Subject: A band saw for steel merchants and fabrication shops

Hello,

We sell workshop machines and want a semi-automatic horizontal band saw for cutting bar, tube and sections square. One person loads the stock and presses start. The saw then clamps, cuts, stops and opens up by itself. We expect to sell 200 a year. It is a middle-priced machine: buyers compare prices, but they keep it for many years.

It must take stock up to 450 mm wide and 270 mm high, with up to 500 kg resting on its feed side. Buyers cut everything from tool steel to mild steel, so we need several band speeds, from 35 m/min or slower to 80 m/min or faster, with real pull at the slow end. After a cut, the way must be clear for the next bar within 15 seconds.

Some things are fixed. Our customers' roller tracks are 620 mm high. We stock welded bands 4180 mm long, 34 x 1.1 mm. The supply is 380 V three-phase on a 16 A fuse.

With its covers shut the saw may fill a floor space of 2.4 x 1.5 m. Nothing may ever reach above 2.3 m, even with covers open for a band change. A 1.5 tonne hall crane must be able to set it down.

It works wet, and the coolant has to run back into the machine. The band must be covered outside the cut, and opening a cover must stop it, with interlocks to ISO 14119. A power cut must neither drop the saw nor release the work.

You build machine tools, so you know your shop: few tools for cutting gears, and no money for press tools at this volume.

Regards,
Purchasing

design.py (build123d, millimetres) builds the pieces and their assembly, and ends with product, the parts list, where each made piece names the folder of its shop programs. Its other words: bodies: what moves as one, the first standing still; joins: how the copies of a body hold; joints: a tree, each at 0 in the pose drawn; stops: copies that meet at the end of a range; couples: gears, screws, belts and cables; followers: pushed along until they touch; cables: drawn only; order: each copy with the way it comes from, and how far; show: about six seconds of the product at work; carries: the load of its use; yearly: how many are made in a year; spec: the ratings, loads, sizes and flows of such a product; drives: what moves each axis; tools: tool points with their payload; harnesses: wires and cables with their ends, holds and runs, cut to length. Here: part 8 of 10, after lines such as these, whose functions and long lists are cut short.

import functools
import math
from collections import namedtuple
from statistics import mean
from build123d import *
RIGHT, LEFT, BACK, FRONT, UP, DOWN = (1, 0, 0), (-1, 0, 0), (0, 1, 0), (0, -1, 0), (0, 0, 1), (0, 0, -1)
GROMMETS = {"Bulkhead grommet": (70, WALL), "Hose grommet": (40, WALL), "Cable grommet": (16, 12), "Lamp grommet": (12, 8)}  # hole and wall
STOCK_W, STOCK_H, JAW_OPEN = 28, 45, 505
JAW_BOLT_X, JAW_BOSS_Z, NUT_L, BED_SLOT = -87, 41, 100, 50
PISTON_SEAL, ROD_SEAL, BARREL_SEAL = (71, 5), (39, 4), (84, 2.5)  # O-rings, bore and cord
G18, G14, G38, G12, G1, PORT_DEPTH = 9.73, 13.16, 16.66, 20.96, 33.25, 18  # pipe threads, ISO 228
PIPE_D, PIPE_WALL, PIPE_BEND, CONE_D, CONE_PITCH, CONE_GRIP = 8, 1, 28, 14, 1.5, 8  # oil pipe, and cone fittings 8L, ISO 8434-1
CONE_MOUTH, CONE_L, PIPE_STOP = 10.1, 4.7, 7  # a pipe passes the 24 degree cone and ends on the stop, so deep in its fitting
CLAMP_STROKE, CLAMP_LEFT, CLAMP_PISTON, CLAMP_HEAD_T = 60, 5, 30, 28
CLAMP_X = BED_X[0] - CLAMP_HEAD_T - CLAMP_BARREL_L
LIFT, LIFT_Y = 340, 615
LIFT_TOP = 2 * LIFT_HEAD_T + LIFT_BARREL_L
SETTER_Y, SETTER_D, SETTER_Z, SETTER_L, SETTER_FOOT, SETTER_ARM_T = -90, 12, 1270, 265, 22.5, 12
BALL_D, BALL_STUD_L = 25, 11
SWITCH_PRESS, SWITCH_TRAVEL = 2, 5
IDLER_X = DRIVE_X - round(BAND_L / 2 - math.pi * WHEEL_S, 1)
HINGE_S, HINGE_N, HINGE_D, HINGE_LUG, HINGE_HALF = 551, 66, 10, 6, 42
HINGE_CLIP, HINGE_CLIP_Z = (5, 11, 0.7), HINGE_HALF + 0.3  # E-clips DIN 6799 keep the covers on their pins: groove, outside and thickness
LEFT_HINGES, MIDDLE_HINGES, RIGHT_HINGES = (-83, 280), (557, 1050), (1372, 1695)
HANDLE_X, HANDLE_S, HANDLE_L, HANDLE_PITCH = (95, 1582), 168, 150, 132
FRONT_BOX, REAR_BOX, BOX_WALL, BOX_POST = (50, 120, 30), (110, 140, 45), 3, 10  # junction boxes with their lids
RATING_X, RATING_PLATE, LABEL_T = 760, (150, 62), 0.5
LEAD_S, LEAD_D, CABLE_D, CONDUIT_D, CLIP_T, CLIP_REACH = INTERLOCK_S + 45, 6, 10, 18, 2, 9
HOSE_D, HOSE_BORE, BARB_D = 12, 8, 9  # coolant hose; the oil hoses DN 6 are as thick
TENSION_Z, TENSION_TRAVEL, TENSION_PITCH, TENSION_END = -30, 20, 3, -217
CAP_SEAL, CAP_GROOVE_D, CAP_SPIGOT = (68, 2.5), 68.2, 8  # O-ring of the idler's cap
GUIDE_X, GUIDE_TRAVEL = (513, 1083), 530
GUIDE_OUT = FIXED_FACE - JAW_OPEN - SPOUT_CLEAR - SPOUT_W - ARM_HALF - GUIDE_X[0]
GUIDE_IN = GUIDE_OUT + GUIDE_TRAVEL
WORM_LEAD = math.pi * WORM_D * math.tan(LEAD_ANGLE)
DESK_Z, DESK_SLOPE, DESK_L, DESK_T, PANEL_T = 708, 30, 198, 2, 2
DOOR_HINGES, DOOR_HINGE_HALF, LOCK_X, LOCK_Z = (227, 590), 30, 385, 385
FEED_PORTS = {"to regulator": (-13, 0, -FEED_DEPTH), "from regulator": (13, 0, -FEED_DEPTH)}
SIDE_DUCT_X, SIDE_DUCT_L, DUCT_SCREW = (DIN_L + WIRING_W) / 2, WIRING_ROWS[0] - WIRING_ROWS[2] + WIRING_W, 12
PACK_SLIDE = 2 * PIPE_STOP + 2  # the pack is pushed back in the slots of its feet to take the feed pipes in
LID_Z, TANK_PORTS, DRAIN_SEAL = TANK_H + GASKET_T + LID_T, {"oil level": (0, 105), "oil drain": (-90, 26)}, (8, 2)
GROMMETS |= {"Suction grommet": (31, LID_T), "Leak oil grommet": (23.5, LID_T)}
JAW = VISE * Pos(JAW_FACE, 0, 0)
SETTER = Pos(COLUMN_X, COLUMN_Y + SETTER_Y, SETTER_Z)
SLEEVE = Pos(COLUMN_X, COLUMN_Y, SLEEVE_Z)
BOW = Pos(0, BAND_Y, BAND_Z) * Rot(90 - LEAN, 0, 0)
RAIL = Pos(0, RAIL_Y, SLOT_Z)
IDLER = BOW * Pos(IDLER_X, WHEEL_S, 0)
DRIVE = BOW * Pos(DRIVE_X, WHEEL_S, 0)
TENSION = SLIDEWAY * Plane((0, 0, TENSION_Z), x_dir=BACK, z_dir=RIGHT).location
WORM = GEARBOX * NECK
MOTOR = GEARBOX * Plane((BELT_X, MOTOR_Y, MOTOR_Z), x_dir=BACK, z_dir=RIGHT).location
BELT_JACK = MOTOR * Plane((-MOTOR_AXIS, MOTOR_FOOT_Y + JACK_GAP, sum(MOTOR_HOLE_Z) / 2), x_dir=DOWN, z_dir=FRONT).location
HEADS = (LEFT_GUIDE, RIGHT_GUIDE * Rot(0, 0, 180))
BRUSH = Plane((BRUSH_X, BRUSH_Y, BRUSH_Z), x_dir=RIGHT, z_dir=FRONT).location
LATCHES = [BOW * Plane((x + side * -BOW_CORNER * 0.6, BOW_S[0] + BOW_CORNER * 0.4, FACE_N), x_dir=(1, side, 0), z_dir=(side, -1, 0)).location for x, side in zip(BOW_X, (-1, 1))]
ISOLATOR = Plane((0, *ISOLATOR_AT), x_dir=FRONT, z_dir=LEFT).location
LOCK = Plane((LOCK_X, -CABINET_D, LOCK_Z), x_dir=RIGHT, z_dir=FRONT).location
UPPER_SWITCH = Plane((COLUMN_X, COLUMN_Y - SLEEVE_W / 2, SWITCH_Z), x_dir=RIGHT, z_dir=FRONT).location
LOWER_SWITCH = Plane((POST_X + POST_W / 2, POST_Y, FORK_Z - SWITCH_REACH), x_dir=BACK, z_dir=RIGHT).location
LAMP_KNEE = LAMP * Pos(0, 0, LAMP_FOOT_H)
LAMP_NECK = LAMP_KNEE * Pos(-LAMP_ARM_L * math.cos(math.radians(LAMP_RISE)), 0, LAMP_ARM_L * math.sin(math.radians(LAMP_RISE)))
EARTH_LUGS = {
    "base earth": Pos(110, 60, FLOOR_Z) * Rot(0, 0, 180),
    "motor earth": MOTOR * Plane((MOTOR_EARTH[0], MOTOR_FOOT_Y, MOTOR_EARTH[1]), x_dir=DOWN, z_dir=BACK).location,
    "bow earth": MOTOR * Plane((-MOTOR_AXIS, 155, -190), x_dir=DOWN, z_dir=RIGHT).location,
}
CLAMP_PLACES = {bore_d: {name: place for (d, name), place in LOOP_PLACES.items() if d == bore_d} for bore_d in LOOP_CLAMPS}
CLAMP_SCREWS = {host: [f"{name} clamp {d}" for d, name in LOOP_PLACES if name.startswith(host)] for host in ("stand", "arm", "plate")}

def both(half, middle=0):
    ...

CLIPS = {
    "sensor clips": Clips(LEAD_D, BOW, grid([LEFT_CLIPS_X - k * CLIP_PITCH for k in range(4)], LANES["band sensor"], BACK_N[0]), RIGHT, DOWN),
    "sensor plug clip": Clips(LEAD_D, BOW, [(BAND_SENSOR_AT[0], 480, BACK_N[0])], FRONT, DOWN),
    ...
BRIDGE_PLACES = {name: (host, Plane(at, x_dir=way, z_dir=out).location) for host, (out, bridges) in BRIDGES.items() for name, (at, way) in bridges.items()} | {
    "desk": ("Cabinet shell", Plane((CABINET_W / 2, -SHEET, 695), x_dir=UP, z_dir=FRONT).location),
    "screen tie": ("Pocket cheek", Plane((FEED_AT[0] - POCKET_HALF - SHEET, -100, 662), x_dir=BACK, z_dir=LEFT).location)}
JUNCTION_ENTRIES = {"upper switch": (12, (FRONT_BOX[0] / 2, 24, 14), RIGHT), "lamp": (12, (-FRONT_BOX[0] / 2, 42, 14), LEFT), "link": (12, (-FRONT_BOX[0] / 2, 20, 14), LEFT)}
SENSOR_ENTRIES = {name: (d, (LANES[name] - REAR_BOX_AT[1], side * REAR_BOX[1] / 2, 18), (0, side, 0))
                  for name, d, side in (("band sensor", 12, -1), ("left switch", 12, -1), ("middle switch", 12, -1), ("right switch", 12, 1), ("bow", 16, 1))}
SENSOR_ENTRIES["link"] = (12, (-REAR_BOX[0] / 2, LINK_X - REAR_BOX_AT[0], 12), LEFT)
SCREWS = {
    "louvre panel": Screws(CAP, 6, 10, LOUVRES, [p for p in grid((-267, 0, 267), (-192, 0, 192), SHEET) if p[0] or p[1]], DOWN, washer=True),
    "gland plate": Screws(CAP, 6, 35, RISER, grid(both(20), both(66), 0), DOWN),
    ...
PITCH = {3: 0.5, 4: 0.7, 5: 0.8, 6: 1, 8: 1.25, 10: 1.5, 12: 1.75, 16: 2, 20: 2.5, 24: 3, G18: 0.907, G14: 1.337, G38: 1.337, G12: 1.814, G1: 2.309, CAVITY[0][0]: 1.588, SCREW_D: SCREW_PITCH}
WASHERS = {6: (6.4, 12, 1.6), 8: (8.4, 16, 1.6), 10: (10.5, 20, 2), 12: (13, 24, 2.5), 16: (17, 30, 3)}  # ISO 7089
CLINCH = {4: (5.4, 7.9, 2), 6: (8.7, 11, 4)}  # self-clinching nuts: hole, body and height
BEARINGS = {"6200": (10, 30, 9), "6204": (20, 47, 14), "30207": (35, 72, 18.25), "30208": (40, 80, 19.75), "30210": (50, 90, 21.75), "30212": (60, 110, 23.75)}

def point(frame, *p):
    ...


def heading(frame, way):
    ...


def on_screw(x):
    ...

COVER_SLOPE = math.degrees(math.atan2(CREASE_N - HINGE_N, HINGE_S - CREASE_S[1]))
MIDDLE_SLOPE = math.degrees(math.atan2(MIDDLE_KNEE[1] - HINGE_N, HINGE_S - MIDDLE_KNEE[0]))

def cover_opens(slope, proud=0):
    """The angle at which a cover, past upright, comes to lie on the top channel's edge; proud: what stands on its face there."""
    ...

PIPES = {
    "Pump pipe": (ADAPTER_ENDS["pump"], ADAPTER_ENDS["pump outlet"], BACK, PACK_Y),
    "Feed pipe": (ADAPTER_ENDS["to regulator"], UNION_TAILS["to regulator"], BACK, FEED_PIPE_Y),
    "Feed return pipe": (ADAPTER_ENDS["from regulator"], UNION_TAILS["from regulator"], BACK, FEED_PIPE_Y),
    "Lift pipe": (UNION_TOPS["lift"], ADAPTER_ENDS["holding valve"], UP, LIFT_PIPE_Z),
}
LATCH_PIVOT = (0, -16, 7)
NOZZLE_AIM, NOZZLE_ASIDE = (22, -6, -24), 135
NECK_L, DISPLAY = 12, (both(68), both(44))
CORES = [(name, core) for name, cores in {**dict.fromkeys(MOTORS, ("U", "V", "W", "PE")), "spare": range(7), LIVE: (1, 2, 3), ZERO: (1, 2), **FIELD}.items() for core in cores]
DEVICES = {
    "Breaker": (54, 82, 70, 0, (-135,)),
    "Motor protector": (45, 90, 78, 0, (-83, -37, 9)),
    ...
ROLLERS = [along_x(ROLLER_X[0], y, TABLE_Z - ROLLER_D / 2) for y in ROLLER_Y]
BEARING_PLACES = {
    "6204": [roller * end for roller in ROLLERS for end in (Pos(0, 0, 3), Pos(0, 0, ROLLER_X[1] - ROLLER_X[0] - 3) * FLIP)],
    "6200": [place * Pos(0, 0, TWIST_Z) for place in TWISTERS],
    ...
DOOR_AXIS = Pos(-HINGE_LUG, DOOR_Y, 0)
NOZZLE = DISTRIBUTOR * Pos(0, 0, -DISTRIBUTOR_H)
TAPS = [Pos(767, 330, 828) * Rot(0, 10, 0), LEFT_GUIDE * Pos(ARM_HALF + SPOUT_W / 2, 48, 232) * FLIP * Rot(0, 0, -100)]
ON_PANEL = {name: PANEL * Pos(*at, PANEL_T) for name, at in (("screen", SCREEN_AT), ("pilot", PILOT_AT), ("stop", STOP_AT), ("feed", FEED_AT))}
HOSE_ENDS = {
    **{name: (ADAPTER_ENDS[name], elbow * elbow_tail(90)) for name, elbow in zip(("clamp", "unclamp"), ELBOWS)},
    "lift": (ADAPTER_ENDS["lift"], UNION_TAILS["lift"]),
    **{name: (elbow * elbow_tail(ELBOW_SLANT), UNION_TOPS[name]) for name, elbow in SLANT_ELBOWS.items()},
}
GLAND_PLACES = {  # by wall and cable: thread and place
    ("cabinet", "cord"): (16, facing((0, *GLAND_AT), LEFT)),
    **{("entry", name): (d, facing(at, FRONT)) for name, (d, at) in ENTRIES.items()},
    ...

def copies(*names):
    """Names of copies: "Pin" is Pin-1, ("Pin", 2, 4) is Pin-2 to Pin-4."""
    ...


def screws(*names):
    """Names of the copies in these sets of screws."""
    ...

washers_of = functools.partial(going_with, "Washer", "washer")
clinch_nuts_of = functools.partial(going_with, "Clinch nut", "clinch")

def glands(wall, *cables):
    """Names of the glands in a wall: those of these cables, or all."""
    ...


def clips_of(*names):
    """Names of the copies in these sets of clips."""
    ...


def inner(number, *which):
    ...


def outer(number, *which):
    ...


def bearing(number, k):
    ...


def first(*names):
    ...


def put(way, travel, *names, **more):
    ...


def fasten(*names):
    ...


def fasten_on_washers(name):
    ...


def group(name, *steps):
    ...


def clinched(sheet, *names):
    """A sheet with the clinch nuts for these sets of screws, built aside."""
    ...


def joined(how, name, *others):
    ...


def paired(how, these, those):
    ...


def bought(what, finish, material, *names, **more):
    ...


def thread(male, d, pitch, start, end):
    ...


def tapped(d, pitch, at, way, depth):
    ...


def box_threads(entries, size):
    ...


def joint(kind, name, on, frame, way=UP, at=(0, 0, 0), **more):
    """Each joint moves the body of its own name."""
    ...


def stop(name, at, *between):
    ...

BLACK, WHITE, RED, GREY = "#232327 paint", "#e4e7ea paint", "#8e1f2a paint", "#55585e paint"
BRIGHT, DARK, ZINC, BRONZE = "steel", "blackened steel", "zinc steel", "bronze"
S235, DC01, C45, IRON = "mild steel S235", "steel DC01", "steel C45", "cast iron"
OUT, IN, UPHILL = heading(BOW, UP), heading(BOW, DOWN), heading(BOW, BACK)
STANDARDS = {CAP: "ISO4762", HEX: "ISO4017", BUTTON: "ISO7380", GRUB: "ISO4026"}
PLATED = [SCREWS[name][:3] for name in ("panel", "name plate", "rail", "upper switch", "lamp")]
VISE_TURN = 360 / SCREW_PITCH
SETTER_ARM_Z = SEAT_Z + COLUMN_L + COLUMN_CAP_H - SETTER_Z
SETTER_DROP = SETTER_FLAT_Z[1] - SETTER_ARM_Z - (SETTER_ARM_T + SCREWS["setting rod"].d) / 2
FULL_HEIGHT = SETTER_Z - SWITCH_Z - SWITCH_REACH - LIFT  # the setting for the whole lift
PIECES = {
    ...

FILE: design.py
    **bought("thrust ball bearing 51105", BRIGHT, "bearing steel 100Cr6", "Thrust bearing shaft ring", "Thrust bearing housing ring"),
    **{f"Bearing {number} {ring}": {"bought": f"tapered roller bearing {number}" if len(number) == 5 else f"sealed ball bearing {number}-2RS", "finish": BRIGHT, "material": "bearing steel 100Cr6"}
       for number in BEARINGS for ring in ("inner", "outer")},
    **bought("carbide-faced band guide pad 20 x 22", BRIGHT, C45, "Side pad"),
    **bought("carbide back-up button 16 x 6", BRIGHT, "tungsten carbide", "Back pad"),
    **bought("wire disc brush 90 x 16", "#4f4c4c paint", "spring steel", "Brush", grams=220),
    **bought("disc handwheel 100 with handle", "chrome", IRON, "Handwheel"),
    **bought("disc handwheel 100 with handle", "black plastic", "bakelite", "Handwheel grip"),
    **bought("flat bar 45 x 28", "#6f6156 paint", S235, "Stock", prop=True),
    **bought("bridge handle 132 with brass inserts M6", "black plastic", "PA6", "Handle", threads=[thread(False, 6, 1, (x, 0, 0), (x, 0, 12)) for x in both(HANDLE_PITCH / 2)]),
    **bought("weld-on hinge 10 x 84 with grooved through pin", WHITE, S235, "Cover hinge pin", "Cover hinge socket"),
    "Hinge clip": {"bought": f"DIN6799 {HINGE_CLIP[0]}", "finish": ZINC, "flexible": True},
    **bought("weld-on hinge 10 x 60", BLACK, S235, "Door hinge pin", "Door hinge socket"),
    **bought("weld-on cable tie mount, strip 12 x 2", BLACK, DC01, "Tie bridge"),
    **bought("toggle latch 55", "chrome", "stainless steel 304", "Latch base", "Latch lever"),
    **bought("quarter-turn cam lock 19", "chrome", "zinc", "Lock barrel", threads=[thread(True, 19, 1, 0, -NECK_L)]),
    **bought("quarter-turn cam lock 19", "chrome", "zinc", "Lock plug", "Lock cam"),
    **bought("thin nut M19 x 1", ZINC, S235, "Barrel nut", threads=[thread(False, 19, 1, 0, 5)]),
    **bought("ring nut M22 x 1.5", "black plastic", "PA6", "Ring nut", threads=[thread(False, 22, 1.5, 0, 5)]),
    **bought("panel mounting clip with screw", ZINC, S235, "Screen clip"),
    **bought("segmented coolant hose 1/4 with nozzle", "#35307e plastic", "acetal (POM)", "Nozzle hose"),
    **bought("segmented coolant hose 1/4 with nozzle", "#e8b53a plastic", "acetal (POM)", "Nozzle tip"),
    **bought("segmented coolant hose 1/4 with nozzle", "#e8b53a plastic", "acetal (POM)", "Nozzle base", threads=[thread(True, G18, PITCH[G18], 0, 8)]),
    **bought("soft PU hose 8 x 12", "#c4c3c6 plastic", "TPU", "Inlet hose", "Spout hose", tube=HOSE_D),
    **bought("crimp ferrule for hose 12", "brass", "brass C260", "Hose ferrule"),
    **bought("hose tail G1/8 x 9", "brass", "brass C360", "Coolant hose tail", threads=[thread(True, G18, PITCH[G18], 0, -8)]),
    **bought("crimped hose end DN 6 with swivel nut 8L", ZINC, C45, "Oil hose end", threads=[thread(False, CONE_D, CONE_PITCH, -CONE_GRIP, 0)]),
    **bought("blanking plug G1/4", ZINC, C45, "Manifold plug", threads=[thread(True, G14, PITCH[G14], 0, -10)]),
    **bought("weld stud M6 x 12", "copper", S235, "Earth stud", threads=[thread(True, 6, 1, 1, 12)]),
    **bought("ring cable lug M6, 4 mm2", "copper", "copper", "Earth lug"),
    **bought("toothed lock washer DIN 6798 A 6.4", ZINC, "spring steel", "Toothed washer"),
    **bought("inductive sensor M18, range 8, 24 V, PNP, with M12 socket", "chrome", "brass C360", "Band sensor", grams=70, threads=[thread(True, 18, 1, -20, 24)]),
    **bought("thin nut M18 x 1", "chrome", "brass C360", "Sensor nut", threads=[thread(False, 18, 1, 0, 5)]),
    **bought("inline hose tap 8", "brass", "brass C360", "Coolant tap"),
    **bought("jointed machine lamp 24 V 5 W, with its lead", "#d5d7dc paint", "aluminium A380", "Lamp foot", "Lamp arm", "Lamp head", grams=330),
    **bought("jointed machine lamp 24 V 5 W, with its lead", "black plastic", "PA6", "Lamp bezel", "Lamp switch"),
    **bought("jointed machine lamp 24 V 5 W, with its lead", DARK, C45, "Knuckle screw"),
    **bought("jointed machine lamp 24 V 5 W, with its lead", "clear", "glass", "Lamp lens"),
    **bought("roller limit switch 24 V, with its lead", "#5d6660 paint", "zinc", "Limit switch", grams=250),
    **bought("roller limit switch 24 V, with its lead", BRIGHT, C45, "Switch plunger"),
    **bought("roller limit switch 24 V, with its lead", "aluminium", "zinc", "Switch head"),
    **bought("roller limit switch 24 V, with its lead", "black plastic", "PA6", "Switch gland"),
    **bought("tongue interlock switch IP67, two positively opened contacts, 24 V, with its lead", "black plastic", "PA6", "Cover switch", grams=110),
    **bought("actuating tongue for hinged guards, radius 90 and more", BRIGHT, "stainless steel 304", "Switch tongue"),
    **bought("junction box IP65 120 x 50 x 30 with lever terminals and brass inserts, 3 entries", "black plastic", "ABS", "Junction box", grams=80, threads=box_threads(JUNCTION_ENTRIES, FRONT_BOX)),
    **bought("lid with gasket 120 x 50, supplied with its box", "black plastic", "ABS", "Junction box lid"),
    **bought("junction box IP65 140 x 110 x 45 with 14 terminals and brass inserts, 6 entries", "black plastic", "ABS", "Rear junction box", grams=220, threads=box_threads(SENSOR_ENTRIES, REAR_BOX)),
    **bought("lid with gasket 140 x 110, supplied with its box", "black plastic", "ABS", "Rear junction box lid"),
    **bought("touchscreen 7 inch, 24 V 6 W", "#85889a plastic", "ABS", "Touchscreen", grams=600),
    **bought("touchscreen 7 inch, 24 V 6 W", "#6c7181 plastic", "glass", "Screen glass"),
    **bought("pilot light 22, 24 V 0.5 W", "white plastic", "PC", "Pilot light", grams=25, threads=[thread(True, 22, 1.5, 0, -NECK_L)]),
    **bought("emergency stop switch 22, two positively opened contacts", "black plastic", "PA6", "Stop switch", grams=45, threads=[thread(True, 22, 1.5, 0, -NECK_L)]),
    **bought("emergency stop switch 22, two positively opened contacts", "#d8403a plastic", "PA6", "Stop button"),
    **bought("emergency stop legend disc 22 x 46", "#d9c227 plastic", "PA6", "Stop legend"),
    **bought("panel flow control valve G1/4", "aluminium", "aluminium 6061-T6", "Feed valve",
             threads=[thread(True, 22, 1.5, 5, -PANEL_T), *[tapped(G14, PITCH[G14], at, UP, 13) for at in FEED_PORTS.values()]]),
    **bought("panel flow control valve G1/4", "aluminium", "aluminium 6061-T6", "Feed dial", threads=[thread(False, 22, 1.5, 0, 5)]),
    **bought("panel flow control valve G1/4", "aluminium", "aluminium 6061-T6", "Feed knob"),
    **bought("rotary isolator switch 380 V 25 A", "#a6a6a8 plastic", "PA6", "Isolator", threads=[thread(True, 22, 1.5, 0, -NECK_L)]),
    **bought("rotary isolator switch 380 V 25 A", "black plastic", "PA6", "Isolator knob", "Isolator block"),
    **bought("gland lock nut M16 x 1.5", "black plastic", "PA6", "Gland nut", threads=[thread(False, 16, 1.5, 0, 5)]),
    **bought("conduit gland M25 x 1.5", "black plastic", "PA6", "Conduit gland", threads=[thread(True, 25, 1.5, 0, -8)]),
    **bought("DIN rail 35 x 7.5", ZINC, DC01, "DIN rail"),
    **bought("circuit breaker 3 poles, 380 V 16 A", "white plastic", "PA6", "Breaker", grams=340),
    **bought("motor protection switch 380 V with auxiliary contact, clamps for two wires", "grey plastic", "PA6", "Motor protector", grams=280),
    **bought("contactor 380 V 9 A with mirror contact, coil 24 V with suppressor, clamps for two wires", "grey plastic", "PA6", "Contactor", "Safety contactor", grams=350),
    **bought("power supply 380 V to 24 V 180 W", "grey plastic", "PA6", "Power supply", grams=700),
    **bought("safety relay 24 V: two-channel stop and guard circuits, feedback loop, signal output and two contacts of 6 A", "#d9c227 plastic", "PA6", "Safety relay", grams=300),
    **bought("programmable controller 24 V 5 W", "grey plastic", "ABS", "Controller", grams=450),
    **bought(f"row of {len(CORES)} rail terminals 4 mm2, three of them bonded to the rail, with end clamp and plug-in bridges for plus and minus", "grey plastic", "PA6", "Terminal row", grams=420),
    **bought("row of 3 fuse terminals 5 x 20, inputs bridged, with fuses T2 A, T2 A and T5 A", "black plastic", "PA6", "Fuse terminals", grams=50),
    **bought("earth terminal 4 mm2, bonded to its rail", "#5c9e31 plastic", "PA6", "Earth terminal", grams=14),
    **{name: {"bought": f"ORING {inside}x{cord}", "finish": "black rubber", "material": "rubber NBR"}
       for name, (inside, cord) in (("Piston seal", PISTON_SEAL), ("Rod seal", ROD_SEAL), ("Barrel seal", BARREL_SEAL), ("Drain seal", DRAIN_SEAL), ("Idler cap seal", CAP_SEAL))},
    "Cable gland": {"bought": "GLAND M16", "finish": "black plastic"},
    "Lead gland": {"bought": "GLAND M12", "finish": "black plastic"},
    "Clamp tie rod": {"bought": "ROD M12x190", "finish": DARK},
    "Lift tie rod": {"bought": f"ROD M12x{LIFT_TOP}", "finish": DARK},
    **bought("slotted spring pin ISO 8752 6 x 36", DARK, "spring steel", "Handwheel pin"),

    **bought("slotted spring pin ISO 8752 8 x 20", DARK, "spring steel", "Rail stop"),
    **bought("slotted spring pin ISO 8752 6 x 20", DARK, "spring steel", "Tank pin"),
    **bought("slotted spring pin ISO 8752 8 x 40", DARK, "spring steel", "Bed dowel"),
    **bought("slotted spring pin ISO 8752 10 x 40", DARK, "spring steel", "Pedestal dowel", "Sleeve dowel"),
    **bought("slotted spring pin ISO 8752 10 x 20", DARK, "spring steel", "Rail dowel"),
    **bought("steel ball knob DIN 319 25, M8", "chrome", C45, "Setting ball", threads=[thread(False, 8, PITCH[8], SETTER_FOOT, SETTER_FOOT - BALL_STUD_L - 3)]),
    **{name: {"bought": f"rubber grommet for a hole of {hole} in a wall of {wall}", "finish": "black rubber", "material": "rubber NBR"} for name, (hole, wall) in GROMMETS.items()},
    **{name: {"bought": f"clamp halves DIN 3015-1, bore {d}", "finish": "black plastic", "material": "PA6"} for name, d in (("Cable clip", CABLE_D), ("Conduit clamp", CONDUIT_D))},
    **bought("self-adhesive sponge door seal 10 x 8", "black rubber", "foam", "Door seal"),
    **bought("slotted wiring duct 25 x 40 with lid", "grey plastic", "PVC", "Wiring duct"),
    **bought(f"slotted wiring duct 25 x 40 with lid, {SIDE_DUCT_L} long", "grey plastic", "PVC", "Side duct"),
    **{name: {"bought": f"P-clip {d}, M5", "finish": "black plastic", "material": "PA6"} for name, d in (("Lead clip", LEAD_D), ("Hose clip", HOSE_D))},
    **{f"Washer M{d}": {"bought": f"ISO7089 M{d}", "finish": DARK} for d in WASHERS},
    **{f"Clinch nut M{d}": {"bought": f"CLINCH M{d}", "finish": ZINC} for d in CLINCH},
    **{f"Lock nut M{d}": {"bought": f"ISO7040 M{d}", "finish": ZINC} for d in (10, 16)},
    **{f"Nut M{d}": {"bought": f"ISO4032 M{d}", "finish": DARK} for d in (6, 8, 10, 12, 16)},
    **{f"{s.kind} M{s.d}x{s.length}": {"bought": f"{STANDARDS[s.kind]} M{s.d}x{s.length}", "finish": ZINC if s[:3] in PLATED else DARK} for s in SCREWS.values() if s.kind in STANDARDS},
    **bought("star knob 24 with stud M6 x 16", "#3c3e48 paint", C45, "Star knob M6x16", threads=[thread(True, 6, PITCH[6], 0, -16)]),
}

BODIES = {
    "frame": copies("Base floor"),
    "bow": copies("Back plate", "Top channel", "Channel cap", "Left rim", "Right rim", "Beam", "Band trough", "Idler cheek", "Column cheek", "Drive cheek", "Inner wall", "Idler wall", "Lift bridge", "Fork arm",
                  "Sleeve", ("Column bush", 1, 2), ("Wiper", 1, 2), ("Wiper plate", 1, 2), "Grease nipple", "Lift piston", ("Piston seal", 2), "Lift rod", "Lock nut M16", "Nut M16", "Fork", ("Wear pad", 1, 2),
                  "Spherical washer", "Spherical seat", "Rod washer", "Sleeve shim", ("Sleeve dowel", 1, 2), "Gearbox pad", "Slide pad", "Rail pad", ("Rail dowel", 1, 2),
                  "Channel strip", "Gap cover", "Fixed band guard", clinch_nuts_of("fixed guard"), screws("gap cover", "fixed guard"),
                  ("Cover hinge pin", 1, 6), ("Hinge clip", 1, 6), ("Latch base", 1, 2), ("Cover switch", 1, 3), ("Keeper strip", 1, 2), "Tension seat", "Thrust bearing housing ring", "Saw band",
                  "Gear case", "Gear cover", "Cover gasket", ("Cap gasket", 1, 2), "Eye bolt", "Blind cap", "Open cap",
                  "Output seal", "Worm seal", "Gearbox breather", "Sight glass", "Drain plug", outer(30208, 1, 2), outer(30210, 1), outer(30212, 1),
                  "Motor plate", "Saw motor", ("Lock nut M10", 1, 5), ("Earth lug", 2, 3), ("Toothed washer", 2, 3), "V-belt", "Belt guard back", "Belt guard rim", ("Belt guard post", 1, 3), "Belt guard lid",
                  "Rail", ("Rail stop", 1, 2), "Right arm", ("T-nut", 2), ("Guide head", 2), ("Pad plate", 3, 4), ("Side pad", 3, 4), ("Back pad", 2), ("Eccentric pin", 3, 4), inner(6200, 3, 4), ("Nut M10", 2),
                  "Right band guard", "Brush bracket", "Brush pin", "Distributor", "Nozzle base", ("Coolant hose tail", 1, 2), "Inlet hose", "Coolant tap",
                  "Band sensor", ("Sensor nut", 1, 2), ("Cable grommet", 1, 3), "Lamp grommet", clips_of(*CLIPS), ("Hose ferrule", 1, 4),
                  "Loop arm", ("Cable clip", 2, len(CLAMP_PLACES[CABLE_D])), ("Conduit clamp", 2), "Junction box lid", "Rear junction box lid", "Terminal box lid",
                  screws("junction lid", "sensor lid", "motor lid", *CLAMP_SCREWS["arm"], *CLAMP_SCREWS["plate"]),
                  "Limit switch", "Switch head", "Switch gland", "Junction box", "Rear junction box", glands("front box"), glands("rear box"), glands("motor"),
                  "Lamp foot", "Lamp switch", "Knuckle screw", "Idler rib", "Seat stop", ("Drive gusset", 1, 2), "Jack lug", "Nut M8", ("Grease nipple", 4, 8), "Angle grease nipple", "Guard stay", "Motor shield", clinch_nuts_of("left latch", "right latch"),
                  washers_of("fork", "gearbox", "motor plate", "motor", "brush bracket", "right clamp"),
                  screws("upper wiper", "lower wiper", "sleeve left", "sleeve right", "fork", "fork pad front", "fork pad rear", "upper switch", "junction box", "keepers", "tension seat", "gearbox",
                         "gear cover", "blind cap", "open cap", "motor plate", "motor", "belt jack", "motor earth", "bow earth", "guard stay", "guard lid", "rail", "right clamp", "right stem", "right pad plate -1", "right pad plate 1", "right pad -1",
                         "right pad 1", "right pins", "right guard", "brush bracket", "distributor", "lamp", "left latch", "right latch", "interlocks", "middle switch", "sensor box", "bow stop", *CLIPS)),
    "drive wheel": copies("Drive wheel", "Hub plate", "Output shaft", "Gear spacer", "Worm wheel", "Worm wheel hub", ("Gear key", 1, 2), ("Wheel key", 1, 2), inner(30210, 1), inner(30212, 1),
                          screws("gear rim", "hub plate", "drive wheel")),
    "worm": copies("Worm", "Worm pulley", "Pulley key", "Pulley washer", inner(30208, 1, 2), screws("worm pulley")),
    "motor": copies("Saw motor shaft", "Motor pulley", ("Pulley key", 2), ("Pulley washer", 2), screws("motor pulley")),
    "tension screw": copies("Tension screw", "Thrust bearing shaft ring", "Tension collar", screws("collar")),
    "tension slide": copies("Tension slider", "Idler axle", "Idler spacer", "Axle nut", inner(30207, 1, 2), "Tracking plate", ("Nut M12", 9, 10), ("Grease nipple", 3), screws("tracking pull", "tracking push")),
    "idler": copies("Idler wheel", "Idler seal", "Idler cap", "Idler cap seal", ("Grease nipple", 2), outer(30207, 1, 2), screws("idler cap")),
    "left guide": copies("Left arm", "T-nut", "Guide head", ("Pad plate", 1, 2), ("Side pad", 1, 2), "Back pad", ("Eccentric pin", 1, 2), inner(6200, 1, 2), "Nut M10", "Left band guard",
                         "Spout", "Spout hose", ("Coolant tap", 2), ("Hose ferrule", 5, 7), washers_of("left clamp"),
                         screws("left clamp", "left stem", "left pad plate -1", "left pad plate 1", "left pad -1", "left pad 1", "left pins", "left guard", "spout")),
    **{f"twist roller {k}": copies(outer(6200, k)) for k in range(1, 5)},
    "brush": copies("Brush"),
    "upper plunger": copies("Switch plunger"),
    "lower plunger": copies(("Switch plunger", 2)),
    "nozzle": copies("Nozzle hose", "Nozzle tip"),
    "setting rod": copies("Setting rod", "Setting ball"),
    "left cover": copies("Left cover", "Cover outer side", "Cover inner side", "Cover corner", "Latch stud", "Switch striker", ("Cover hinge socket", 1, 2), "Handle",
                         "Switch tongue", clinch_nuts_of("left tongue"), screws("left handle", "left tongue")),
    "middle cover": copies("Middle cover", "Rating plate", ("Cover hinge socket", 3, 4), "Middle striker", ("Switch tongue", 3), clinch_nuts_of("middle tongue"), screws("middle tongue")),
    "right cover": copies("Right cover", ("Cover outer side", 2), ("Cover inner side", 2), ("Cover corner", 2), ("Latch stud", 2), ("Switch striker", 2),
                          ("Cover hinge socket", 5, 6), ("Handle", 2), ("Switch tongue", 2), clinch_nuts_of("right tongue"), screws("right handle", "right tongue")),
    "left latch": copies("Latch lever"),
    "right latch": copies(("Latch lever", 2)),
    "lamp arm": copies("Lamp arm"),
    "lamp head": copies("Lamp head", "Lamp bezel", "Lamp lens", ("Knuckle screw", 2)),
    "clamp": copies("Clamp piston", "Piston seal"),
    "handwheel": copies("Vise screw", "Handwheel", "Handwheel grip", "Handwheel pin", ("Thrust washer", 1, 2)),
    "jaw": copies("Moving jaw", "Jaw nut", screws("jaw")),
    "stock": copies("Stock"),
    **{f"feed roller {k}": copies(("Feed roller", k), outer(6204, 2 * k - 1, 2 * k)) for k in (1, 2)},
    "door": copies("Door", "Door seal", ("Door hinge socket", 1, 2), "Lock barrel", "Barrel nut", ("Earth stud", 2), ("Earth lug", 5), ("Toothed washer", 5), ("Nut M6", 2)),
    "lock": copies("Lock plug", "Lock cam"),
    "isolator": copies("Isolator knob"),
    "stop button": copies("Stop button"),
    "feed knob": copies("Feed knob"),
}

# Welds are MAG fillets, the base's and the tank's leak-tight; covers and cabinet are TIG welded.
# The screws in wheels, pulleys, gearbox and guide heads, and the lift rod in its piston, go in with thread locker, pipe threads with sealant; they stand as plain threads
JOINS = [
    *joined("weld", "Base floor", "Front wall", "Rear wall", "Left wall", ("Bulkhead", 1, 2), ("Foot", 1, 2)),
    *joined("weld", "Sump floor", "Front wall", "Rear wall", "Right wall", ("Bulkhead", 2), "Sump baffle", ("Foot", 3, 4)),
    *paired("weld", copies("Deck", "Column seat"), ("Sling lug", 1, 2)),
    *joined("weld", "Front wall", "Left wall", "Right wall", ("Bulkhead", 1, 2), "Sump baffle", "Deck", "Column seat", "Front flare", "Front gusset"),
    *joined("weld", "Rear wall", "Left wall", "Right wall", ("Bulkhead", 1, 2), "Sump baffle", "Deck", "Column seat", "Rear flare", "Rear gusset"),
    *joined("weld", "Deck", "Left wall", ("Bulkhead", 2), ("Bed pad", 1, 2), ("Roller cheek", 1, 2)),
    *joined("weld", "Column seat", ("Bulkhead", 2), "Sump baffle"),
    *[join for k in (1, 2) for join in joined("weld", ("Deck rib", k), "Deck", "Front wall", "Rear wall") + joined("weld", ("Seat rib", k), "Column seat", ("Bulkhead", 2), "Sump baffle")],
    *joined("weld", "End flare", "Right wall", "Front flare", "Rear flare"),
    *paired("weld", copies("Front flare", "Rear flare", "Sump baffle", "Right wall", "Post"), copies("Front gusset", "Rear gusset", ("Screen ledge", 1, 2), "Post foot")),
    *joined("rests", "Chip screen", ("Screen ledge", 1, 2)),
    *joined("weld", "Back plate", "Top channel", "Channel cap", "Left rim", "Right rim", "Band trough", "Idler cheek", "Column cheek", "Drive cheek", "Inner wall", "Idler wall", "Fork arm",
            "Idler rib", "Seat stop", ("Drive gusset", 1, 2), "Gearbox pad", "Slide pad"),
    *joined("weld", "Drive cheek", ("Drive gusset", 1, 2)),
    *paired("weld", copies("Rear flare", "Back plate"), copies("Loop stand", "Loop arm")),
    *paired("weld", copies(*[host for host, _ in BRIDGE_PLACES.values()]), ("Tie bridge", 1, len(BRIDGE_PLACES))),
    *joined("weld", "Idler wall", "Left rim", "Idler cheek"),
    *joined("weld", "Motor plate", "Jack lug"),
    *joined("weld", "Top channel", "Channel cap", "Channel strip", "Left rim", ("Cover hinge pin", 1, 6)),
    *joined("weld", "Beam", "Idler cheek", "Column cheek", "Band trough", "Rail pad"),
    *joined("weld", "Lift bridge", "Column cheek", "Drive cheek"),
    *joined("weld", "Left cover", "Cover outer side", "Cover inner side", "Cover corner", "Switch striker", ("Cover hinge socket", 1, 2)),
    *joined("weld", "Middle cover", "Middle striker", ("Cover hinge socket", 3, 4)),
    *joined("weld", "Right cover", ("Cover outer side", 2), ("Cover inner side", 2), ("Cover corner", 2), ("Switch striker", 2), ("Cover hinge socket", 5, 6)),
    *paired("weld", ("Cover corner", 1, 2), ("Latch stud", 1, 2)),
    *joined("weld", "Belt guard back", "Belt guard rim", ("Belt guard post", 1, 3)),
    *joined("weld", "Cabinet shell", "Cabinet floor", "Desk", "Door strike", "Door frame", ("Plate boss", 1, 4), ("Door hinge pin", 1, 2)),
    *joined("weld", "Door frame", ("Door lip", 1, 2)),
    *[join for wall in ("Desk", "Cabinet shell") for join in joined("weld", wall, "Pocket floor", "Pocket roof", ("Pocket cheek", 1, 2))],
    *[join for wall in ("Pocket floor", "Pocket roof") for join in joined("weld", wall, ("Pocket cheek", 1, 2))],
    *joined("weld", "Cabinet floor", "Earth stud"),
    *joined("weld", "Door", ("Door hinge socket", 1, 2), ("Earth stud", 2)),
    *joined("weld", "Tank shell", "Tank end", "Tank front", "Tank baffle"),
    *paired("weld", copies("Right wall", "Tank front", "Tank front", "Right wall"), ("Port boss", 1, 4)),
    *joined("weld", "Tank lid", "Filler neck", ("Return pipe", 1, 2)),
    *joined("press", "Base floor", ("Tank pin", 1, 2)),
    *[join for sheet, *names in (("Left rim", "left latch"), ("Right rim", "right latch"), ("Fixed band guard", "fixed guard"), ("Desk", "panel"),
                                ("Mounting plate", "din rails", "wiring ducts"), ("Tank shell", "tank lid"),
                                ("Switch striker", "left tongue"), (("Switch striker", 2), "right tongue"), ("Middle striker", "middle tongue"))
      for join in joined("press", sheet, clinch_nuts_of(*names))],
    *joined("press", "Column seat", ("Pedestal dowel", 1, 2)),
    *paired("press", ("Bed pad", 1, 2), ("Bed dowel", 1, 2)),
    *joined("press", "Sleeve", ("Sleeve dowel", 1, 2)),
    *joined("press", "Rail", ("Rail dowel", 1, 2), ("Rail stop", 1, 2)),
    *paired("snap", copies(("Bulkhead", 1, 2), "Left wall", ("Bulkhead", 1, 2), "Beam", *["Back plate"] * 3, *["Tank lid"] * 2),
            copies(("Bulkhead grommet", 1, 2), ("Hose grommet", 1, 3), "Lamp grommet", ("Cable grommet", 1, 3), "Suction grommet", "Leak oil grommet")),
    *paired("glue", copies("Door", "Middle cover", "Cabinet shell"), copies("Door seal", "Rating plate", "Data plate")),
    *paired("glue", ("Guide head", 1, 2), ("Back pad", 1, 2)),  # retaining compound
    *joined("press", "Column", "Pedestal", "Column cap"),
    *joined("press", "Sleeve", ("Column bush", 1, 2)),
    *joined("press", "Idler axle", "Tracking plate"),
    *joined("press", "Idler cap", "Idler cap seal"),  # stretched into its groove by hand
    *joined("press", "Idler wheel", outer(30207, 1, 2), "Idler seal"),
    *joined("press", "Output shaft", inner(30210, 1), inner(30212, 1)),
    *joined("press", "Worm", inner(30208, 1, 2)),
    *paired("press", copies("Gear case", "Open cap", "Vise screw", "Tension seat", "Tension screw"),
            copies("Output seal", "Worm seal", "Handwheel pin", "Thrust bearing housing ring", "Thrust bearing shaft ring")),
    *paired("press", copies("Clamp piston", "Lift piston", ("Clamp cylinder head", 1, 2), "Lift cylinder head"), copies(("Piston seal", 1, 2), ("Rod seal", 1, 3))),  # sprung into their grooves by hand
    *paired("press", copies(("Clamp cylinder head", 1, 2), "Lift cylinder head"), ("Rod wiper", 1, 3)),
    *joined("press", "Inlet hose", "Coolant hose tail", "Coolant tap"),  # both hoses are stretched over barbs, drawn plain
    *joined("press", "Spout hose", "Spout", ("Coolant tap", 2)),
    # A ferrule is crimped on its hose and grips the barb through it
    *paired("crimp", ("Hose ferrule", 1, 8), copies("Coolant hose tail", "Coolant tap", "Coolant tap", ("Coolant hose tail", 2), ("Coolant tap", 2), ("Coolant tap", 2), "Spout", "Pump hose tail")),
    *[join for k, pipe in enumerate(PIPES, 1) for join in joined("crimp", pipe, ("Pipe nut", 2 * k - 1, 2 * k))],  # the cutting rings are drawn in one with their nuts
    *paired("press", ("Eccentric pin", 1, 4), inner(6200, 1, 4)),
    *[join for k in (1, 2) for join in joined("press", ("Roller axle", k), inner(6204, 2 * k - 1, 2 * k)) + joined("press", ("Feed roller", k), outer(6204, 2 * k - 1, 2 * k))],
    *paired("snap", ("Cover hinge pin", 1, 6), ("Hinge clip", 1, 6)),
    *joined("clamp", "Touchscreen", ("Screen clip", 1, 4)),
    *[join for name, (_, _, _, row, xs) in DEVICES.items() for join in joined("snap", ("DIN rail", row + 1), (name, 1, len(xs)))],
]

JOINTS = [
    joint("slide", "setting rod", "frame", SETTER, DOWN, range=[SETTER_FOOT - SETTER_ARM_Z, SETTER_DROP], holds_by=copies(screws("setting rod"), "Setting rod")),
    joint("slide", "bow", "frame", SLEEVE, range=[0, LIFT], after={"setting rod": FULL_HEIGHT}),
    joint("slide", "upper plunger", "bow", UPPER_SWITCH, FRONT, (0, 40, 15), range=[0, SWITCH_TRAVEL]),
    joint("slide", "lower plunger", "frame", LOWER_SWITCH, FRONT, (0, 40, 15), range=[-SWITCH_PRESS, SWITCH_TRAVEL - SWITCH_PRESS]),
    joint("hinge", "drive wheel", "bow", DRIVE),
    joint("hinge", "worm", "bow", WORM),
    joint("hinge", "motor", "bow", MOTOR),
    joint("hinge", "tension screw", "bow", TENSION, DOWN, range=[0, TENSION_TRAVEL * 360 / TENSION_PITCH]),
    joint("slide", "tension slide", "bow", TENSION, at=(0, 0, IDLER_X), range=[0, TENSION_TRAVEL]),
    joint("hinge", "idler", "tension slide", IDLER),
    joint("hinge", "nozzle", "bow", NOZZLE, DOWN, range=[0, NOZZLE_ASIDE], holds_by=copies("Nozzle hose", "Nozzle base")),  # each of its segments is a stiff ball joint
    joint("slide", "left guide", "bow", RAIL, RIGHT, (GUIDE_X[0], 0, 0), range=[GUIDE_OUT, GUIDE_IN], holds_by=copies("T-nut", "Rail"), after={"nozzle": NOZZLE_ASIDE}),
    *[joint("hinge", f"twist roller {k + 1}", "bow" if k > 1 else "left guide", place) for k, place in enumerate(BEARING_PLACES["6200"])],
    joint("hinge", "brush", "bow", BRUSH),
    joint("hinge", "left cover", "bow", BOW, LEFT, (LEFT_HINGES[0], HINGE_S, HINGE_N), range=[0, cover_opens(COVER_SLOPE)], after={"left latch": 90}),
    joint("hinge", "middle cover", "bow", BOW, LEFT, (MIDDLE_HINGES[0], HINGE_S, HINGE_N), range=[0, cover_opens(MIDDLE_SLOPE, LABEL_T)]),
    joint("hinge", "right cover", "bow", BOW, LEFT, (RIGHT_HINGES[0], HINGE_S, HINGE_N), range=[0, cover_opens(COVER_SLOPE)], after={"right latch": 90}),
    *[joint("hinge", name, "bow", LATCHES[k], RIGHT, LATCH_PIVOT, range=[0, 120], holds_by=copies(("Latch lever", k + 1), ("Latch base", k + 1))) for k, name in enumerate(("left latch", "right latch"))],
    joint("hinge", "lamp arm", "bow", LAMP_KNEE, BACK, range=[-30, 60], holds_by=copies("Lamp arm", "Lamp foot")),  # the lamp also swivels on its foot
    joint("hinge", "lamp head", "lamp arm", LAMP_NECK, BACK, range=[-60, 45], holds_by=copies("Lamp head", "Lamp arm")),
    joint("slide", "clamp", "frame", on_screw(CLAMP_X), range=[CLAMP_LEFT - CLAMP_STROKE, CLAMP_LEFT]),
    joint("hinge", "handwheel", "clamp", on_screw(CLAMP_X), DOWN, range=[(STOCK_W - JAW_OPEN) * VISE_TURN, STOCK_W * VISE_TURN]),
    joint("slide", "jaw", "clamp", JAW, RIGHT, (JAW_BOLT_X, 0, 0), range=[STOCK_W - JAW_OPEN, STOCK_W]),
    joint("slide", "stock", "frame", JAW, BACK, range=[0, 400], loose=True),
    *[joint("hinge", f"feed roller {k + 1}", "frame", place) for k, place in enumerate(ROLLERS)],
    joint("hinge", "door", "frame", DOOR_AXIS, DOWN, (0, 0, DOOR_HINGES[0]), range=[0, 180], after={"lock": 90}),
    joint("hinge", "lock", "door", LOCK, range=[0, 90], holds_by=copies("Lock plug", "Lock barrel")),
    joint("hinge", "isolator", "frame", ISOLATOR, range=[0, 90], holds_by=copies("Isolator knob", "Isolator")),
    joint("slide", "stop button", "frame", ON_PANEL["stop"], DOWN, range=[0, 4], holds_by=copies("Stop button", "Stop switch")),
    joint("hinge", "feed knob", "frame", ON_PANEL["feed"], range=[-135, 135], holds_by=copies("Feed knob", "Feed valve")),
]

STOPS = [
    stop("bow", 0, screws("bow stop"), "Lift cylinder head"), stop("bow", LIFT, "Lift piston", "Lift cylinder head"),
    stop("setting rod", SETTER_FOOT - SETTER_ARM_Z, "Setting ball", "Setting arm"), stop("setting rod", SETTER_DROP, "Setting rod", screws("setting rod")),
    stop("clamp", CLAMP_LEFT - CLAMP_STROKE, "Clamp piston", "Clamp cylinder head"), stop("clamp", CLAMP_LEFT, "Clamp piston", ("Clamp cylinder head", 2)),
    stop("jaw", STOCK_W - JAW_OPEN, "Jaw nut", "Vise bed"), stop("jaw", STOCK_W, "Moving jaw", "Jaw plate"),
    stop("tension slide", 0, "Idler wheel", "Saw band"), stop("tension slide", TENSION_TRAVEL, "Idler axle", "Back plate"),
    stop("left guide", GUIDE_OUT, "T-nut", "Rail stop"), stop("left guide", GUIDE_IN, "T-nut", ("Rail stop", 2)),
    stop("left cover", 0, "Left cover", "Left rim"), stop("left cover", cover_opens(COVER_SLOPE), "Left cover", "Top channel"),
    stop("middle cover", 0, "Middle cover", "Beam"), stop("middle cover", cover_opens(MIDDLE_SLOPE, LABEL_T), "Rating plate", "Top channel"),
    stop("right cover", 0, "Right cover", "Right rim"), stop("right cover", cover_opens(COVER_SLOPE), "Right cover", "Top channel"),
    stop("door", 0, "Door", "Cabinet shell"),
]


def guide_steps(k, name):
    """A guide arm with its head, pads and rollers, built aside."""
    sides = ((2 * k - 1, -1), (2 * k, 1))
    return group(
        f"{name} guide", first(("Guide head", k)), put(DOWN, 45, ("Back pad", k)),
        *[step for n, side in sides for step in (
            put(heading(HEADS[k - 1], (0, side, 0)), 40, ("Side pad", n)), put(heading(HEADS[k - 1], (0, side, 0)), 20, ("Pad plate", n)), fasten(f"{name} pad plate {side}"), fasten(f"{name} pad {side}"),
            put(DOWN, 60, ("Eccentric pin", n)), put(DOWN, 30, bearing(6200, n)))],
        fasten(f"{name} pins"), put(UP, 60, f"{name.title()} arm"), fasten(f"{name} stem"), put(FRONT, 20, ("Nut M10", k)))


def tongue_steps(k, name):
    return put(UPHILL, 5, clinch_nuts_of(f"{name} tongue")), put(heading(BOW, FRONT), 10, ("Switch tongue", k)), fasten(f"{name} tongue")


def cover_steps(k, name):
    return group(
        f"{name} cover", first(f"{name.title()} cover"), put(IN, 60, ("Cover outer side", k), ("Cover inner side", k)), put(IN, 40, ("Cover corner", k), ("Switch striker", k)),
        put(heading(LATCHES[k - 1], UP), 20, ("Latch stud", k)),
        put(UPHILL, 20, ("Cover hinge socket", 4 * k - 3, 4 * k - 2)), put(OUT, 20, ("Handle", k)), fasten(f"{name} handle"), *tongue_steps(k, name))


def earth_steps(name):
    k, way = list(EARTH_LUGS).index(name) + 1, heading(EARTH_LUGS[name], UP)
    return put(way, 10, ("Earth lug", k)), put(way, 10, ("Toothed washer", k)), fasten(name)


def gland_steps(wall, *onward):
    return [brought(glands(wall, name), heading(place, UP), *onward) for (its_wall, name), (_, place) in GLAND_PLACES.items() if its_wall == wall]


def brought(names, way, *onward):
    """A piece that goes 20 along this way on to its place, and may come there round a corner."""
    return {"put": copies(names), "path": [[20 * v for v in way], *onward]} if onward else put(way, 20, names)


def bridge_steps(host, *onward):
    return [brought(("Tie bridge", k), heading(place, UP), *onward) for k, (name, place) in enumerate(BRIDGE_PLACES.values(), 1) if name == host]


def clamp_steps(piece, d):
    return [step for k, (name, place) in enumerate(CLAMP_PLACES[d].items(), 1) for step in (put(heading(place, UP), 40, (piece, k)), fasten(f"{name} clamp {d}"))]


def hose_end_step(name, end):
    return put(heading(HOSE_ENDS[name][end], UP), 12, ("Oil hose end", 2 * list(HOSE_ENDS).index(name) + end + 1))


def pipe_nuts(name):
    """A pipe goes into its fittings with its nuts pushed back along it."""
    k = list(PIPES).index(name) + 1
    return {"put": copies(("Pipe nut", 2 * k - 1, 2 * k)), "along": copies(name)[0]}


def shifted(unit, by):
    """Every copy of a group, so far off its place."""
    return {name: by for step in unit["steps"] for name in (shifted(step, by) if "group" in step else step["put"]) if not name.startswith("@")}


POWER_PACK = group(
    "power pack", first("Tank shell"), put(DOWN, 10, clinch_nuts_of("tank lid")), put(RIGHT, 20, "Tank end"), put(LEFT, 20, "Tank front"), put(UP, 160, "Tank baffle"), put(LEFT, 40, ("Port boss", 2, 3)),
    put(LEFT, 30, ("Sight glass", 2), "Drain cock"), put(UP, 20, "Tank gasket"),
    group("tank lid", first("Tank lid"), put(UP, 20, "Filler neck"), put(DOWN, 20, ("Return pipe", 1, 2)), put(UP, 20, "Suction grommet", "Leak oil grommet"),
          group("oil pump", first("Oil pump"), put(DOWN, 20, "Suction pipe", "Leak oil pipe"), put(BACK, 15, ("Port adapter", 7))),
          put(UP, 160, "@oil pump"), put(DOWN, 20, "Suction strainer"),
          *[{"put": screws("pump motor")[k::2], "path": [[0, 0, 20.5], [0, 60 * side, 0]]} for k, side in enumerate((-1, 1))], put(BACK, 20, "Pump pipe"),
          group("manifold", first("Manifold"), put(DOWN, 20, ("Drain seal", 1, 2)), put(LEFT, 20, "Pressure gauge"), put(RIGHT, 30, "Relief valve", "Pressure switch"),
                put(BACK, 15, ("Port adapter", 1, 3)), put(FRONT, 15, ("Port adapter", 4, 6), "Manifold plug")),
          {"put": ["@manifold"], "path": [[0, PIPE_STOP + 3, 0], [0, 0, 120]]}, fasten("manifold"), pipe_nuts("Pump pipe"),
          put(UP, 20, "Check valve"), put(UP, 60, "Lift valve", "Solenoid valve"), fasten("lift valve"), fasten("vise valve")),
    put(UP, 160, "@tank lid"), fasten("tank lid"))
PACK_PUSHED_BACK, GUIDE_RUN_IN = shifted(POWER_PACK, [0, PACK_SLIDE, 0]), shifted(guide_steps(1, "left"), [GUIDE_IN, 0, 0])

ORDER = [
    # Base weldment; its floors go in last, so that the ribs are welded, and the bays primed, from below
    first("Front wall"), *bridge_steps("Front wall"), put(BACK, 50, ("Bulkhead", 1, 2), "Sump baffle", "Right wall"), *bridge_steps("Bulkhead"), put(BACK, 50, "Left wall"),
    group("rear wall", first("Rear wall"), *bridge_steps("Rear wall")), put(BACK, 50, "@rear wall"),
    put(UP, 100, ("Screen ledge", 1, 2)), group("column seat", first("Column seat"), put(DOWN, 20, ("Seat rib", 1, 2)), *bridge_steps("Column seat")), put(UP, 200, "@column seat"),
    group("deck", first("Deck"), put(DOWN, 20, ("Deck rib", 1, 2)), *bridge_steps("Deck")), put(UP, 150, "@deck"), put(UP, 100, ("Bed pad", 1, 2), ("Roller cheek", 1, 2), ("Sling lug", 1, 2)),
    group("base floor", first("Base floor"), put(UP, 20, ("Tank pin", 1, 2))), put(DOWN, 40, "@base floor"), put(DOWN, 40, "Sump floor"), put(DOWN, 20, ("Foot", 1, 4)),
    put(FRONT, 80, "Front flare"), put(BACK, 80, "Rear flare"), put(RIGHT, 80, "End flare"), put(UP, 150, "Front gusset", "Rear gusset"), put(RIGHT, 20, "Port boss", ("Port boss", 4)),
    put(UP, 100, "Loop stand"), put(RIGHT, 20, ("Drain plug", 2), ("Sight glass", 3)), put(LEFT, 30, ("Bulkhead grommet", 1, 2), ("Hose grommet", 1, 3)), *gland_steps("deck"),
    *[{"put": step["put"], "path": [[0, 0, 50], [0, 60, 0], [-160, 0, 0]]} for step in earth_steps("base earth")],
    {"put": copies("Bulkhead union"), "path": [[0, 0, -130], [60, 0, 0], [0, 250, 0]]}, {"put": copies(("Bulkhead union", 2, 3)), "path": [[0, 0, -80], [0, 40, 0], [-400, 0, 0]]},
    put(UP, 40, ("Union nut", 1, 3)), hose_end_step("lift", 1),
    group("gland plate", first("Gland plate"), *gland_steps("riser")),
    put(UP, 100, "Riser gasket"), put(UP, 100, "@gland plate"), fasten("gland plate"), put(FRONT, 20, "Name plate"), fasten("name plate"),
    # Column, vise and rollers
    group("column", first("Pedestal"), put(UP, 170, "Column"), put(UP, 40, "Column cap")), put(UP, 450, "@column"), fasten("pedestal"), put(UP, 200, ("Pedestal dowel", 1, 2)),
    group("vise", first("Vise bed"), {"put": copies("Jaw nut"), "path": [[-250, 0, 0], [0, 0, -200]]},
          group("vise screw", first("Vise screw"), put(LEFT, 300, ("Thrust washer", 2))), put(LEFT, 900, "@vise screw"),
          *[group(f"clamp head {k}", first(("Clamp cylinder head", k)), put(way, 40, ("Rod seal", k), ("Barrel seal", k)), put(back, 10, ("Rod wiper", k))) for k, way, back in ((1, RIGHT, LEFT), (2, LEFT, RIGHT))],
          group("clamp piston", first("Clamp piston"), put(LEFT, 130, "Piston seal")),
          put(LEFT, 250, "@clamp head 2"), put(LEFT, 300, "@clamp piston"), put(LEFT, 220, "Clamp cylinder barrel"), put(LEFT, 120, "@clamp head 1"),
          put(LEFT, 200, ("Clamp tie rod", 1, 4)), put(LEFT, 30, ("Nut M12", 1, 4)), put(DOWN, 20, ("Hose elbow", 1, 2)), put(LEFT, 50, "Thrust washer"), put(LEFT, 50, "Handwheel", "Handwheel grip"), put(FRONT, 70, "Handwheel pin"),
          put(UP, 20, "Fixed jaw"), fasten("fixed jaw"), fasten("jaw toe"), put(LEFT, 20, "Jaw plate"), fasten("jaw plate"), put(UP, 200, "Moving jaw"), fasten("jaw")),
    put(UP, 300, "@vise"), fasten("bed"), put(UP, 200, ("Bed dowel", 1, 2)),
    *[group(f"roller {k}", first(("Roller axle", k)), put(LEFT, 30, bearing(6204, 2 * k - 1)), put(RIGHT, 540, ("Feed roller", k)), put(RIGHT, 30, bearing(6204, 2 * k))) for k in (1, 2)],
    put(UP, 80, "@roller 1"), put(UP, 80, "@roller 2"), fasten("roller left"), fasten("roller right"),
    # Post and lift cylinder
    group("post", first("Post foot"), put(UP, 20, "Post"), put(RIGHT, 20, ("Limit switch", 2), ("Switch head", 2), ("Switch gland", 2), ("Switch plunger", 2)), fasten("lower switch")), put(UP, 100, "@post"),
    {"put": screws("post"), "path": [[0, 0, 70], [0, 150, 0]]},
    group("lift cylinder", first("Lift cylinder foot"), put(UP, 20, ("Barrel seal", 3)), put(UP, 20, "Lift cylinder barrel"),
          group("lift piston", first("Lift piston"), put(DOWN, 40, ("Piston seal", 2)), put(UP, 50, "Lift rod")), put(UP, 480, "@lift piston"),
          group("lift head", first("Lift cylinder head"), put(DOWN, 50, ("Rod seal", 3), ("Barrel seal", 4)), put(UP, 10, ("Rod wiper", 3))), put(UP, 140, "@lift head"),
          put(UP, 550, ("Lift tie rod", 1, 4)), put(UP, 30, ("Nut M12", 5, 8)), put(BACK, 20, "Cylinder vent"), put(UP, 80, "Spherical washer"), put(UP, 80, "Spherical seat")),
    put(UP, 200, "@lift cylinder"), fasten("lift foot"), {"put": copies("Holding valve"), "path": [[-12, 0, 0], [0, 0, 300]]}, put(UP, 20, ("Port adapter", 8)), put(UP, 200, "Lift pipe"), pipe_nuts("Lift pipe"),
    group("coolant pump", first("Coolant pump"), put(BACK, 15, "Pump hose tail"), put(BACK, 20, ("Hose ferrule", 8))),
    put(UP, 400, "@coolant pump"), fasten("coolant pump"), put(UP, 200, "Chip screen"),
    # Bow
    group("bow", first("Back plate"), put(OUT, 100, "Top channel"), put(OUT, 100, "Channel cap", "Channel strip", "Inner wall"), put(IN, 20, "Gearbox pad", "Slide pad"),
          clinched("Left rim", "left latch"), put(OUT, 100, "@left rim"), clinched("Right rim", "right latch"), put(OUT, 100, "@right rim"), put(OUT, 100, "Idler cheek"), put(OUT, 140, "Idler wall"),
          put(OUT, 100, "Band trough"), put(DOWN, 200, "Column cheek"), put(IN, 100, "Drive cheek", "Fork arm", "Loop arm", "Idler rib", "Seat stop"), put(IN, 100, ("Drive gusset", 1, 2)),
          put(BACK, 150, "Lift bridge"), put(FRONT, 150, "Beam"), put(FRONT, 20, "Rail pad"), put(OUT, 20, ("Cover hinge pin", 1, 6)),

          group("sleeve", first("Sleeve"), put(DOWN, 110, "Column bush"), put(UP, 110, ("Column bush", 2)), put(DOWN, 20, "Wiper"), put(UP, 20, ("Wiper", 2)),
                put(DOWN, 20, "Wiper plate"), put(UP, 20, ("Wiper plate", 2)), fasten("lower wiper"), fasten("upper wiper"), put(FRONT, 20, "Grease nipple")),
          put(FRONT, 250, "@sleeve"), fasten("sleeve left"), put(LEFT, 45, ("Sleeve dowel", 1, 2)), put(BACK, 130, "Sleeve shim"), fasten("sleeve right"),
          put(LEFT, 20, "Junction box"), put(LEFT, 50, screws("junction box")), *gland_steps("front box"), put(DOWN, 20, "Lamp grommet"),
          group("fork", first("Fork"), put(LEFT, 70, ("Wear pad", 1, 2)), fasten("fork pad front"), fasten("fork pad rear"), put(FRONT, 20, ("Grease nipple", 6)), put(BACK, 20, ("Grease nipple", 7))),
          put(LEFT, 30, "@fork"), *fasten_on_washers("fork"),
          group("idler axle", first("Tracking plate"), put(OUT, 40, "Idler axle"), fasten("tracking push"), put(IN, 30, ("Nut M12", 9, 10))),
          group("slider", first("Tension slider"), put(IN, 160, "@idler axle"), fasten("tracking pull")), put(IN, 120, "@slider"), put(IN, 70, ("Keeper strip", 1, 2)), fasten("keepers"),
          put(IN, 60, ("Grease nipple", 3, 5)), put(IN, 30, "Tension seat"), fasten("tension seat"), put(LEFT, 50, "Thrust bearing housing ring", "Thrust bearing shaft ring"),
          put(IN, 60, "Tension collar"), put(LEFT, 250, "Tension screw"), fasten("collar"),
          group("bow stop", first(screws("bow stop")), put(DOWN, 80, "Nut M16")), {"put": ["@bow stop"], "path": [[0, 0, 62], [0, 100, 0]]},
          put(IN, 20, "Rear junction box"), fasten("sensor box"), *gland_steps("rear box"),
          put(BACK, 20, ("Hose clip", 1, 2)), fasten("hose clips"),
          put(IN, 40, "Band sensor"), put(IN, 50, "Sensor nut"), put(OUT, 30, ("Sensor nut", 2)),
          group("idler", first("Idler wheel"), put(IN, 40, bearing(30207, 1)), put(IN, 20, "Idler seal"), put(OUT, 70, "Idler spacer"), put(OUT, 50, bearing(30207, 2))), put(OUT, 120, "@idler"), put(OUT, 40, "Axle nut"),
          group("idler cap", first("Idler cap"), put(IN, 20, "Idler cap seal")), put(OUT, 30, "@idler cap"), fasten("idler cap"), put(OUT, 20, ("Grease nipple", 2)),
          group("gearbox", first("Gear case"),
                group("worm wheel", first("Worm wheel hub"), put(IN, 80, "Worm wheel"), fasten("gear rim")),
                group("output", first("Output shaft"), put(OUT, 150, bearing(30212, 1)), put(RIGHT, 40, "Gear key"), put(LEFT, 40, ("Gear key", 2)), put(IN, 120, "@worm wheel"),
                      put(IN, 60, "Gear spacer"), put(IN, 30, bearing(30210, 1))),
                put(IN, 250, "@output"), put(OUT, 110, "Output seal"), put(RIGHT, 20, "Wheel key"), put(LEFT, 20, ("Wheel key", 2)),
                put(LEFT, 540, "Worm", lead=WORM_LEAD, at=point(WORM, 0, 0, 0)), put(LEFT, 40, bearing(30208, 1)), put(RIGHT, 110, bearing(30208, 2)),
                put(IN, 40, "Cover gasket"), put(IN, 40, "Gear cover"), fasten("gear cover"), put(LEFT, 20, "Cap gasket"), put(LEFT, 20, "Blind cap"), fasten("blind cap"),
                put(RIGHT, 90, ("Cap gasket", 2)), put(RIGHT, 90, "Open cap"), put(RIGHT, 80, "Worm seal"), put(IN, 20, ("Grease nipple", 8), "Angle grease nipple"), put(UPHILL, 20, "Eye bolt"),
                group("saw motor", first("Motor plate"), put(UPHILL, 20, "Jack lug"), put(UPHILL, 30, "Saw motor", "Saw motor shaft"), *gland_steps("motor"), put(RIGHT, 150, "Motor shield"), *fasten_on_washers("motor"),
                      *[{"put": copies(("Lock nut M10", k, k + 1)), "path": [heading(MOTOR, (17.5, 0, 0)), heading(MOTOR, (0, 50 * side, 0))]} for k, side in ((1, -1), (3, 1))],
                      *earth_steps("motor earth"), *earth_steps("bow earth"), group("belt jack", first(screws("belt jack")), put(heading(BELT_JACK, UP), 60, "Nut M8")),
                      put(heading(BELT_JACK, DOWN), 60, "@belt jack")),
                put(UPHILL, 30, "@saw motor"), *fasten_on_washers("motor plate"),
                group("belt guard", first("Belt guard back"), put(RIGHT, 20, ("Belt guard post", 1, 3)), put(RIGHT, 100, "Belt guard rim")), put(RIGHT, 80, "@belt guard"), fasten("open cap"),
                put(heading(BOW, FRONT), 60, "Guard stay"), fasten("guard stay"),
                put(IN, 20, "Sight glass", "Drain plug"), put(UPHILL, 20, "Gearbox breather")),
          put(IN, 150, "@gearbox"), *fasten_on_washers("gearbox"), put(OUT, 120, "Drive wheel"), put(OUT, 30, "Hub plate"), fasten("hub plate"), fasten("drive wheel")),
    put(UP, 900, "@bow"), put(UP, 30, "Rod washer"), put(UP, 30, "Lock nut M16"),
    # Belt drive
    put(heading(WORM, RIGHT), 10, "Pulley key"), put(UPHILL, 10, ("Pulley key", 2)), put(RIGHT, 110, "Worm pulley", "Motor pulley"), put(RIGHT, 50, ("Pulley washer", 1, 2)), fasten("worm pulley", "motor pulley"),
    {"put": copies("V-belt"), "in_place": "wound"},  # an endless belt, laid on with the motor slid in
    put(RIGHT, 20, "Belt guard lid"), fasten("guard lid"),
    # Guides, band, table, brush and coolant
    put(FRONT, 40, "Rail"), fasten("rail"), put(FRONT, 50, ("Rail dowel", 1, 2)), put(LEFT, 760, ("T-nut", 2)), put(LEFT, 200, "T-nut"), put(FRONT, 40, ("Rail stop", 1, 2)),
    put(FRONT, 20, "Limit switch", "Switch head", "Switch gland", "Switch plunger"), fasten("upper switch"),
    guide_steps(1, "left"), put(FRONT, 30, "@left guide"), *fasten_on_washers("left clamp"), guide_steps(2, "right"), put(FRONT, 30, "@right guide"), *fasten_on_washers("right clamp"),
    {"put": copies("Saw band"), "in_place": "wound"},  # a welded loop, laid on the slackened wheels and twisted into the guides
    put(FRONT, 120, "Table"), fasten("table"), put(UPHILL, 160, "Gap cover"), fasten("gap cover"),
    clinched("Fixed band guard", "fixed guard"), {"put": ["@fixed band guard"], "path": [[60, 0, 0], [0, -8, 0], [0, 0, 12], [100, 0, 0], [0, 0, 60]], "aside": GUIDE_RUN_IN}, fasten("fixed guard"),
    {"put": copies("Left band guard"), "path": [[400, 0, 0], [0, 0, 50], [0, -120, 0]], "aside": GUIDE_RUN_IN},
    {"put": copies("Right band guard"), "path": [[0, 0, 30], [0, -30, 0], [0, 0, 15], [0, -80, 0]]}, fasten("left guard", "right guard"),
    group("spout hose", first("Spout hose"), put(UP, 20, ("Hose ferrule", 6)), put(DOWN, 20, ("Hose ferrule", 7))),
    group("spout", first("Spout"), put(UP, 20, "@spout hose"), put(UP, 20, ("Coolant tap", 2)), put(UP, 20, ("Hose ferrule", 5))), put(RIGHT, 20, "@spout"), fasten("spout"),
    group("brush", first("Brush pin"), put(BACK, 50, "Brush"), put(BACK, 20, "Brush bracket"), put(BACK, 20, ("Lock nut M10", 5))), put(DOWN, 60, "@brush"), *fasten_on_washers("brush bracket"),
    put(DOWN, 20, "Distributor"), fasten("distributor"), put(DOWN, 10, "Nozzle base", "Nozzle hose", "Nozzle tip"), put(LEFT, 10, "Coolant hose tail"), put(BACK, 10, ("Coolant hose tail", 2)),
    group("inlet hose", first("Inlet hose"), put(RIGHT, 20, "Hose ferrule"), put(heading(TAPS[0], DOWN), 20, ("Hose ferrule", 2))),
